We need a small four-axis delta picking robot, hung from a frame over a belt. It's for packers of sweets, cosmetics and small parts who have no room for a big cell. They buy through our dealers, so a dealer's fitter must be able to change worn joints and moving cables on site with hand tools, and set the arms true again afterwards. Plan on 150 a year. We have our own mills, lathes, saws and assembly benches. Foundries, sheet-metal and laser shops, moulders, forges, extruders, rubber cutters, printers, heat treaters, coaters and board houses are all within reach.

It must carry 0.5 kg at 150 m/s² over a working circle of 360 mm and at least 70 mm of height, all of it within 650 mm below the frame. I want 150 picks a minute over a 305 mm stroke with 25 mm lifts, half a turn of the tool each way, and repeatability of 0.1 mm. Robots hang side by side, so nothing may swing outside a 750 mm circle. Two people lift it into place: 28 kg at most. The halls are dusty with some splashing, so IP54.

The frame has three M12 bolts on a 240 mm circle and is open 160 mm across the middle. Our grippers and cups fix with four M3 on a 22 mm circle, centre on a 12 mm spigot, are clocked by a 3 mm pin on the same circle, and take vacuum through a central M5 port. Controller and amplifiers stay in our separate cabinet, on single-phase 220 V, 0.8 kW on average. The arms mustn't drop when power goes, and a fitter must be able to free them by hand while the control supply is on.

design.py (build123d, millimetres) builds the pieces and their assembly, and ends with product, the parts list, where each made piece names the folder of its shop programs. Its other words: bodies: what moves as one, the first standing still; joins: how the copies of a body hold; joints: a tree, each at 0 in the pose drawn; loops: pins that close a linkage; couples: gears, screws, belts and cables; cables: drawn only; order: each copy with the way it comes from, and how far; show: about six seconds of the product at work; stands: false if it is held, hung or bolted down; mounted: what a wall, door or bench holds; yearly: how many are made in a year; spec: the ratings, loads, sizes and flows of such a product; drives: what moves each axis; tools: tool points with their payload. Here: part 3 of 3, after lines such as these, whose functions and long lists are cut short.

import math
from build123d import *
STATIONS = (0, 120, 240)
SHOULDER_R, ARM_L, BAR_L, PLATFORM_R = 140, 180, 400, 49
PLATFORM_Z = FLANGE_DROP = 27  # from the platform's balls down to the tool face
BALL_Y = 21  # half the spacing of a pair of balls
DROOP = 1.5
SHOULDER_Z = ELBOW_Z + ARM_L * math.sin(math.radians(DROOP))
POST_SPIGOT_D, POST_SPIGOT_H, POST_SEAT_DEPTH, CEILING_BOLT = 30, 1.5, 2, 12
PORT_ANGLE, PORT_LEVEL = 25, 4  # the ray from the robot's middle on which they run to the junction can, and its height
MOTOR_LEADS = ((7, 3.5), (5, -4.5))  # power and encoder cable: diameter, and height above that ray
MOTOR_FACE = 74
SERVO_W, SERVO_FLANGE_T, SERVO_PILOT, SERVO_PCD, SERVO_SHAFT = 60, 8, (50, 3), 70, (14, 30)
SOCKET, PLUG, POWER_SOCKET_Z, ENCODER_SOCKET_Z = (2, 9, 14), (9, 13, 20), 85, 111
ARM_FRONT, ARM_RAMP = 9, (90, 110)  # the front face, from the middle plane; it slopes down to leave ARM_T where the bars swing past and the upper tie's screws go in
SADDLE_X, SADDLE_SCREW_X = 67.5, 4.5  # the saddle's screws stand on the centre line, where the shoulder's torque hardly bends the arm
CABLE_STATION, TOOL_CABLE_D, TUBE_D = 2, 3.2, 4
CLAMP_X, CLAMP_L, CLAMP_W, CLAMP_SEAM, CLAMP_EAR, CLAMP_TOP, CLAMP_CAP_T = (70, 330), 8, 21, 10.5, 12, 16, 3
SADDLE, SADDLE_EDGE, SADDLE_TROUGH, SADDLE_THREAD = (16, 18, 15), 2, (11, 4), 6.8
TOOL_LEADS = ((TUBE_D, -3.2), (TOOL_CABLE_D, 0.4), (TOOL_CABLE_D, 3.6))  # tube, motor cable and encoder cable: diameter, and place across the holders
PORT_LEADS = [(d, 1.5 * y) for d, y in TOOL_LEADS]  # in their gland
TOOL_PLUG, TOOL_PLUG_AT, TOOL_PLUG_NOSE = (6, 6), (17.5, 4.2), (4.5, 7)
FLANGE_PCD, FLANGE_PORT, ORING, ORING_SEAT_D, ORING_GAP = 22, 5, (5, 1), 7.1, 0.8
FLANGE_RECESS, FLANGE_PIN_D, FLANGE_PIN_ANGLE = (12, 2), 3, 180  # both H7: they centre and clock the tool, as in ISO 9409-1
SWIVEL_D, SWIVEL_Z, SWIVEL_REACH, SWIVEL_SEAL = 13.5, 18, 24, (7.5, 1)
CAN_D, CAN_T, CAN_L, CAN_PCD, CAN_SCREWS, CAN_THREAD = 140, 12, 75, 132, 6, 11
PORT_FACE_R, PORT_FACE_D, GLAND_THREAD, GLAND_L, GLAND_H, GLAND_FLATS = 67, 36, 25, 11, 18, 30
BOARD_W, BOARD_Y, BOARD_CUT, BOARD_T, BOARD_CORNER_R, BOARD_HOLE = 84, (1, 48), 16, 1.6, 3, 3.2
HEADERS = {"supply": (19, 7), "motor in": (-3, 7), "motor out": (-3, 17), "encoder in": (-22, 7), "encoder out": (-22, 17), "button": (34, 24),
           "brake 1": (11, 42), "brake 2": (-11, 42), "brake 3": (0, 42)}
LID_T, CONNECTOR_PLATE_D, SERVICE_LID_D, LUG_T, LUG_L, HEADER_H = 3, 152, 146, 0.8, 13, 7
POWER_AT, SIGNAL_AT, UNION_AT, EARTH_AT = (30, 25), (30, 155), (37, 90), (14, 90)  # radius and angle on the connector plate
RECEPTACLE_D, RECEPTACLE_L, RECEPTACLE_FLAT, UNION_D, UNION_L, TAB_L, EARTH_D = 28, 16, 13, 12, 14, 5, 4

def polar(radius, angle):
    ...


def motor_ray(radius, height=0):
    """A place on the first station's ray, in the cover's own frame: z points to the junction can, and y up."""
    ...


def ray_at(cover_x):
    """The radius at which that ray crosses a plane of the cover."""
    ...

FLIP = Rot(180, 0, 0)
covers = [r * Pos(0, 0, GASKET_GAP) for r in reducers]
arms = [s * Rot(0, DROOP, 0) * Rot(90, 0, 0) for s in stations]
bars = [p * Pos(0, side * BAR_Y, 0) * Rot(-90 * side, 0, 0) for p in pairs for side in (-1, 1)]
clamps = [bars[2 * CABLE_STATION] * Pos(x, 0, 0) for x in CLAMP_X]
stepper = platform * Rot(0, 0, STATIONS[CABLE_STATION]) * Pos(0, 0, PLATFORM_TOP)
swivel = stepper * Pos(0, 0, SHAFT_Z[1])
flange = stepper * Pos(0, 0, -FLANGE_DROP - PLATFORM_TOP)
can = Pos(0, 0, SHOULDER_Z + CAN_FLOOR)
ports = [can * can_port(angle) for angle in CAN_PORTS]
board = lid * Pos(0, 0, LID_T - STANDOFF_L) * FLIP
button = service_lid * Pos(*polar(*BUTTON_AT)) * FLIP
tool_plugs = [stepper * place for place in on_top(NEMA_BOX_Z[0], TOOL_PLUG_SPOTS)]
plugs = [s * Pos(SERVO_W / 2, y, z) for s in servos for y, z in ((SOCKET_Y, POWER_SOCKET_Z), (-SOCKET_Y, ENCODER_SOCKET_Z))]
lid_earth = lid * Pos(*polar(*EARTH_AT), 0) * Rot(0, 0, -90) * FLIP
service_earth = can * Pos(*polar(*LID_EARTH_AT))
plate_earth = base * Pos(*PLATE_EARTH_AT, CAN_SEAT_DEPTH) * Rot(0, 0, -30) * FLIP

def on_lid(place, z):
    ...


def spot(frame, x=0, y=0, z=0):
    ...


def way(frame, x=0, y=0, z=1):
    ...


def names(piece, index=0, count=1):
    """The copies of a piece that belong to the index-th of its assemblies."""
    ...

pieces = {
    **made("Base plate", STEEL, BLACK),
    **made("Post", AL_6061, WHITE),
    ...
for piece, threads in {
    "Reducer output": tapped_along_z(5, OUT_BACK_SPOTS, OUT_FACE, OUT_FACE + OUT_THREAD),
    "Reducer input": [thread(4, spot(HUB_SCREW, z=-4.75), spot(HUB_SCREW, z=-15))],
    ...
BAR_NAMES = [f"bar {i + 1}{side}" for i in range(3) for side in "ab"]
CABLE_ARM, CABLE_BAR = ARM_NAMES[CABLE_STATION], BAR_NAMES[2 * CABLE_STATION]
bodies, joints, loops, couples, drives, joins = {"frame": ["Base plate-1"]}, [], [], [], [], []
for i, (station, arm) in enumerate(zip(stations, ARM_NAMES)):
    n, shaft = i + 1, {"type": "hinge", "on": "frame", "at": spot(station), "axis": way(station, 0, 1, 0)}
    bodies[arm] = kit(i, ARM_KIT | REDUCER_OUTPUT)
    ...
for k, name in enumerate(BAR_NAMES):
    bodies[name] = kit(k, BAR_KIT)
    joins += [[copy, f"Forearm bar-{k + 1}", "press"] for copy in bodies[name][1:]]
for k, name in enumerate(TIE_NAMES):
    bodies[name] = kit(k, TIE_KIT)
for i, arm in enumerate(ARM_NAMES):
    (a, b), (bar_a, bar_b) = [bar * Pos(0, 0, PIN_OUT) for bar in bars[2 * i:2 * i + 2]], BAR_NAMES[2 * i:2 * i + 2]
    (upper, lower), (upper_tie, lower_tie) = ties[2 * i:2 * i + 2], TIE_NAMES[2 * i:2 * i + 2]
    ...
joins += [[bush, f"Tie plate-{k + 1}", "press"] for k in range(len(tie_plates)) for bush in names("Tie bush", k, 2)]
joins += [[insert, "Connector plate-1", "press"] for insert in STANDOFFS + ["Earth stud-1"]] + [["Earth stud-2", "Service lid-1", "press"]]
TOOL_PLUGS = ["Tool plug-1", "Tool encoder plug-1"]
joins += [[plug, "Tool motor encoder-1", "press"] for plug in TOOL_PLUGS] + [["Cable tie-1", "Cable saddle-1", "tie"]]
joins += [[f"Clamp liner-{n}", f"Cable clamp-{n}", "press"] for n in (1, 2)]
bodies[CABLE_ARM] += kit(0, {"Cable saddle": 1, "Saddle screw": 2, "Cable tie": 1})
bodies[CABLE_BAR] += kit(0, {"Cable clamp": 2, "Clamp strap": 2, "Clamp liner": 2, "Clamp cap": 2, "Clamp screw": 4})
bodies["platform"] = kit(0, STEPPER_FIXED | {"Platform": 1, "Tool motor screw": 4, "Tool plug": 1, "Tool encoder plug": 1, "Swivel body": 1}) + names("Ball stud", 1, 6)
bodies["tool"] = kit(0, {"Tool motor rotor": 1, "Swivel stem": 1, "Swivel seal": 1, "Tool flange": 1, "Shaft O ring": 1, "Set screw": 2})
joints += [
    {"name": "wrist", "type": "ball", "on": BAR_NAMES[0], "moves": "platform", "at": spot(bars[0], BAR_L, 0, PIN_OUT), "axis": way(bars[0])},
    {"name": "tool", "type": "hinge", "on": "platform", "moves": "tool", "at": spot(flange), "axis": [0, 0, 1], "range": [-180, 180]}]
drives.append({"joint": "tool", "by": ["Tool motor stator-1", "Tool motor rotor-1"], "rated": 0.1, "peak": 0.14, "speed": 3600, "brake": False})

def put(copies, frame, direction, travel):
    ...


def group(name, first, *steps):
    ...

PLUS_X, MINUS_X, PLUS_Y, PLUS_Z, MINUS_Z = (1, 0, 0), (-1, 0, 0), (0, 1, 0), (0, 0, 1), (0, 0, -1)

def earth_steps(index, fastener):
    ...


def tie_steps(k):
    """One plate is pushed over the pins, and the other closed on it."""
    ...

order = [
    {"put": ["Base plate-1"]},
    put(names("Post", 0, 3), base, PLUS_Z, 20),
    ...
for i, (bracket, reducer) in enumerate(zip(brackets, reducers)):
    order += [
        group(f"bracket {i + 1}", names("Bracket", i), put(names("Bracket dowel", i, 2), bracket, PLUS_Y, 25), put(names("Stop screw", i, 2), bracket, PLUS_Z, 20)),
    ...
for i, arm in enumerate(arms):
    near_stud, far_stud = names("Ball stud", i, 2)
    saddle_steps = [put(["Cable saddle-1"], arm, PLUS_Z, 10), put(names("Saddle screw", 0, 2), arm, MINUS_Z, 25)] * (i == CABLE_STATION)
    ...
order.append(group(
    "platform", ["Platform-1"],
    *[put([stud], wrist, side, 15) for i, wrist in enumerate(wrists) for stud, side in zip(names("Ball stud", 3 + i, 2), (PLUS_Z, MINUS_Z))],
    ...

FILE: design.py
# Each bar snaps onto its balls, and each pair is tied before the next goes on
for k, bar in enumerate(bars):
    order += [
        group(BAR_NAMES[k], names("Forearm bar", k), put(names("Ball cup", k, 2), bar, MINUS_Z, 15), put(names("Tie pin", k, 2), bar, PLUS_Y, 20)),
        put([f"@{BAR_NAMES[k]}"], bar, PLUS_Z, 15)]
    if k == 0:
        order.append(put(["@platform"], bar, MINUS_Z, 15))
    if k % 2:
        order += tie_steps(k - 1) + tie_steps(k)
# The moving leads are laid into their open holders and plugged in at both ends; the service lid goes on last
order += [
    {"put": ["Cable tie-1"], "in_place": "tied"},
    *[put(names(piece, 0, 2), clamps[0], PLUS_Z, 15) for piece in ("Cable clamp", "Clamp liner", "Clamp strap")],
    put(names("Clamp cap", 0, 2), clamps[0], MINUS_Z, 10),
    put(names("Clamp screw", 0, 4), clamps[0], MINUS_Z, 20),
    put(TOOL_PLUGS, stepper, MINUS_Z, 8),
    group("service lid", ["Service lid-1"],
          put(["Earth stud-2", "Brake release button-1"], can, MINUS_Z, 25), put(["Panel nut-2"], can, PLUS_Z, 25), *earth_steps(1, "Earth nut-2")),
    put(["@service lid"], can, MINUS_Z, 80),
    put(names("Well screw", 1, CAN_SCREWS), can, MINUS_Z, 60)]


def via(frame, point, direction, body="frame"):
    return [body, spot(frame, *point), way(frame, *direction)]


def cable(diameter, finish, *points):
    return {"d": diameter, "finish": finish, "through": list(points)}


def in_can(x, y, level, direction):
    """A point in the junction can; levels count from the shoulder axes."""
    return via(Pos(0, 0, SHOULDER_Z), (x, y, level), direction)


def contact(place, x=0, y=0, length=RECEPTACLE_L):
    return via(on_lid(place, LID_T - length), (x, y, 0), MINUS_Z)


def header(name, direction):
    """The board hangs face down: a lead rises into its header, or drops out of it."""
    return via(board * Pos(*HEADERS[name], BOARD_T + HEADER_H) * FLIP, (0, 0, 0), direction)


def through_gland(port, height):
    return [via(port, (0, height, z), PLUS_Z) for z in (-GLAND_L, GLAND_H)]


def to_motor(plug, cover, height):
    """Through the cover's grommet at a slant, in a bend over the reducer's flange, and along the motor's inner side."""
    lane, level = SERVO_W / 2 + 4, PORT_LEVEL + height
    bend = cover * motor_ray(ray_at(lane + LEAD_BEND_R * (1 - math.sin(math.radians(PORT_ANGLE)))), height)
    start = (cover.inverse() * bend).position.Z + LEAD_BEND_R * math.cos(math.radians(PORT_ANGLE))
    return [via(bend, (0, 0, 0), MINUS_Z), *[via(cover, (lane, level, z), PLUS_Z) for z in (start, MOTOR_FACE)], via(plug, (PLUG[0] / 2, 0, -PLUG[2] / 2), PLUS_Z)]


def coil(x, y, radius, top, bottom, start, turns):
    """The slack that lets the service lid be lowered."""
    steps, slope = round(4 * turns), (bottom - top) / (2 * math.pi * radius * turns)
    return [in_can(*[c + v for c, v in zip((x, y), polar(radius, start + 90 * k))], top + (bottom - top) * k / steps, (*polar(1, start + 90 * k + 90), slope)) for k in range(steps + 1)]


def down_the_arm(lead):
    """From its gland in a free bow past the shoulder's pivot, over the saddle, in a loop outside the elbow and through both clamps."""
    arm, bar, offset = arms[CABLE_STATION], bars[2 * CABLE_STATION], TOOL_LEADS[lead][1]
    saddle_z, loop_z = ARM_FRONT + SADDLE[2], CLAMP_SEAM + 5
    return [
        *through_gland(ports[-1], PORT_LEADS[lead][1]),
        via(arm, (0, offset, 58), (1, 0, -0.5), CABLE_ARM),
        *[via(arm, (SADDLE_X + side * SADDLE[0] / 2, offset, saddle_z), PLUS_X, CABLE_ARM) for side in (-1, 1)],
        via(arm, (ARM_L - 50, 6 + offset, BALL_Y + 7), (1, 0.2, 0.3), CABLE_ARM),
        via(arm, (ARM_L - 12, 12 + offset, BALL_Y + loop_z), PLUS_X, CABLE_ARM),
        via(bar, (12.5, 13 + offset, loop_z), PLUS_X, CABLE_BAR),
        *[via(bar, (x + side * CLAMP_L / 2, offset, CLAMP_SEAM), PLUS_X, CABLE_BAR) for x in CLAMP_X for side in (-1, 1)]]


# Cables and tube
# The ceiling frame is open over the connector plate (160 across), where the cabinet's two plugs stand 75 high. All else is served from below.
# Supply rails, all from the cabinet (single-phase 220 V, 0.8 kW on average, with its breaker). Its two-channel stop circuit lets the amplifiers
# brake the arms to rest, then cuts them and the brakes; when the mains fails, their relays short the motors' phases:
#   motor phases 220 V, 2.6 A rated and 7.8 A peak, from three servo amplifiers, each with overload protection: power receptacle, screened power cables (6 x 0.5 mm2), shoulder servos
#   24 V, 2 A: power receptacle, supply lead, interface board; it feeds the brake release button
#   brakes 24 V, 0.3 A each, from a relay contact each: supply lead, interface board, brake cores of the power cables
#   tool motor 24 V, 1 A, from the stepper amplifier: power receptacle, lead, interface board, motor cable
#   four encoders, 5 V, 0.1 A each: each has its own supply pair and data pair from its own amplifier, twisted and in a screen of their own;
#   signal receptacle, encoder cables, and the interface board for the tool's. The screens end on the receptacle's shell. No encoder needs a cell.
#   protective earth: from the power receptacle a wire each to connector plate, base plate and service lid, and a core to each servo;
#   the can by its bare end face, and each cover by its three pads, whose seats on the bracket are masked
#   vacuum from the cell's valve: air union, tube, swivel, hollow shaft, tool flange
(POWER_D, POWER_Y), (ENCODER_D, ENCODER_Y) = MOTOR_LEADS
LEAD_BEND_R = 3 * POWER_D
POWER_WAYS = [
    [contact(POWER_AT, -1, -7), in_can(30, 7, 32, (0.1, 0.1, -1))],
    [contact(POWER_AT, -4, 6), in_can(24, 20, 30, (0.1, 0.1, -1)), in_can(2, 19, 1, (-1, 0.2, -0.2))],
    [contact(POWER_AT, 7, -6), in_can(30, -8, 30, (-0.5, -0.5, -0.7)), in_can(13, -26, 18, (-0.6, -0.7, -0.4))]]
ENCODER_WAYS = [
    [contact(SIGNAL_AT, 4, 2), in_can(12, 12, 6, (0.9, 0.2, -0.4)), in_can(39, 19, 1, (0.9, 0.3, -0.2))],
    [contact(SIGNAL_AT, -7, 0), in_can(-35, 15, 9, (-0.2, 0.5, -0.8))],
    [contact(SIGNAL_AT, -3, -10), in_can(-28, 1, 38, (0.2, -0.2, -1)), in_can(-17, -14, 12, (0.3, -0.9, -0.4))]]
BRAKE_WAYS = [
    [contact(POWER_AT, -5, -4), in_can(26, -12, 38, (0, -0.9, -0.4)), in_can(16, -34, 33, (-0.5, -0.8, 0.3))],
    [contact(POWER_AT, -11, 4), in_can(11, 8, 46, (-0.2, -0.8, -0.5)), in_can(-5, -31, 31, (-0.4, -0.9, 0.2))],
    [contact(POWER_AT, -10, -1), in_can(11, -11, 33, (-0.3, -0.8, -0.4)), in_can(3, -33, 31, (-0.3, -0.9, 0.3))]]
cables = []
for i, (port, cover) in enumerate(zip(ports, covers)):
    cables += [
        cable(POWER_D, "orange rubber", *POWER_WAYS[i], *through_gland(port, POWER_Y), *to_motor(plugs[2 * i], cover, POWER_Y)),
        cable(ENCODER_D, "green rubber", *ENCODER_WAYS[i], *through_gland(port, ENCODER_Y), *to_motor(plugs[2 * i + 1], cover, ENCODER_Y)),
        cable(2, "black rubber", *BRAKE_WAYS[i], header(f"brake {i + 1}", PLUS_Z))]
cables += [
    cable(4, "grey rubber", contact(POWER_AT, 5, 5), in_can(33, 21, 34, (0, 0.3, -1)), in_can(28, 10, 14, (-0.4, -0.9, -0.1)), header("supply", PLUS_Z)),
    cable(TOOL_CABLE_D, "grey rubber", contact(POWER_AT, -8, 2), in_can(8, 18, 34, (-0.4, -0.1, -0.9)), in_can(-2, 8, 27, (-0.4, -0.9, 0.3)), header("motor in", PLUS_Z)),
    cable(TOOL_CABLE_D, "green rubber", contact(SIGNAL_AT, -1, 8), in_can(-28, 21, 37, (0, -0.2, -1)), in_can(-22, 8, 27, (0.2, -1, 0.2)), header("encoder in", PLUS_Z)),
    cable(2, "red rubber", header("button", MINUS_Z), *coil(26, -34, 10, 31, 15, 90, 1.75), via(button, (0, 0, -UNION_L - TAB_L), PLUS_Z)),
    cable(2.5, "yellow rubber", contact(POWER_AT, -5, -1), in_can(14, 0, 54, (-0.3, -0.7, 0.6)), in_can(7, -7, 63, (-0.6, -0.3, 0.7)), via(lid_earth, (LUG_L, 0, 2), MINUS_X)),
    cable(2.5, "yellow rubber", contact(POWER_AT, 8, 8), in_can(32, 30, 48, (-0.5, 0.9, 0)), via(plate_earth, (LUG_L, 0, 2), MINUS_X)),
    cable(2.5, "yellow rubber", contact(POWER_AT, 1, 8), *coil(17, 32, 8, 34, -11, 0, 3), via(service_earth, (LUG_L, 0, 2), MINUS_X)),
    cable(TUBE_D, "white plastic", contact(UNION_AT, length=UNION_L), in_can(-8, 22, 20, (-0.3, -0.6, -0.7)), in_can(-26, -8, 3, (-0.7, -0.7, -0.2)), *down_the_arm(0),
          via(stepper, (-20, -38, 82), (-0.85, 0.2, 0.5), "platform"), via(swivel, (-SWIVEL_REACH - 14, -14, SWIVEL_Z - 1), (0, 1, 0.1), "platform"), via(swivel, (-SWIVEL_REACH, 0, SWIVEL_Z), PLUS_X, "platform")),
    *[cable(TOOL_CABLE_D, "light grey rubber", header(name, MINUS_Z), *down_the_arm(k + 1),
            via(stepper, (30 + 4 * k, -20 - 3 * k, 11), (-0.4, 0.9, 0), "platform"), via(tool_plugs[k], (0, 0, -TOOL_PLUG[1]), PLUS_Z, "platform"))
      for k, name in enumerate(("motor out", "encoder out"))]]


def reach(x, y, z, turn, seconds):
    move = {"tool": turn}
    for i, angle in enumerate(STATIONS):
        u, v = polar(math.hypot(x, y), math.degrees(math.atan2(y, x)) - angle)
        out, down = u + PLATFORM_R - SHOULDER_R, SHOULDER_Z - PLATFORM_Z + z
        span = math.hypot(out, down)
        opening = math.acos((ARM_L**2 + span**2 + v**2 - BAR_L**2) / (2 * ARM_L * span))
        move[f"shoulder {i + 1}"] = round(math.degrees(math.atan2(down, out) - opening) - DROOP, 1)
    return {"move": move, "seconds": seconds}


product = {
    "name": "Four-axis delta picking robot",
    "yearly": 150,
    "pieces": pieces,
    "bodies": bodies,
    "joins": joins,
    "joints": joints,
    "loops": loops,
    "couples": couples,
    "drives": drives,
    "tools": [{"on": "Tool flange-1", "at": spot(flange), "payload_kg": 0.5}],
    "cables": cables,
    "order": order,
    "show": [
        reach(-150, 0, 70, 0, 0.7), reach(-150, 0, 130, 0, 0.4), reach(-150, 0, 70, 0, 0.4),
        reach(150, 0, 70, 180, 0.9), reach(150, 0, 130, 180, 0.4), reach(150, 0, 70, 180, 0.4),
        reach(0, -150, 70, -90, 0.7), reach(0, -150, 130, -90, 0.4), reach(0, 150, 90, 90, 0.9), reach(0, 0, 0, 0, 0.8)],
    "stands": False,
    "mounted": names("Post", 0, 3),
    "spec": {
        "grams": 24300, "volts": 220, "watts": 800, "ip": 54,
        "loads": [{"on": "Tool flange-1", "newtons": 80, "way": [0, 0, -1]}, {"on": "Tool flange-1", "newtons": 75, "way": [1, 0, 0]}],
        "mates": [["Tool flange-1", f"PCD {FLANGE_PCD}"], ["Tool flange-1", f"M{FLANGE_PORT}"], ["Base plate-1", f"M{CEILING_BOLT}"]],
        "flows": [{"of": "air", "bar": 1, "in": spot(flange, z=FLANGE_RECESS[1] + 1), "out": spot(swivel, 1 - SWIVEL_REACH, 0, SWIVEL_Z), "bore": 2}]},
}
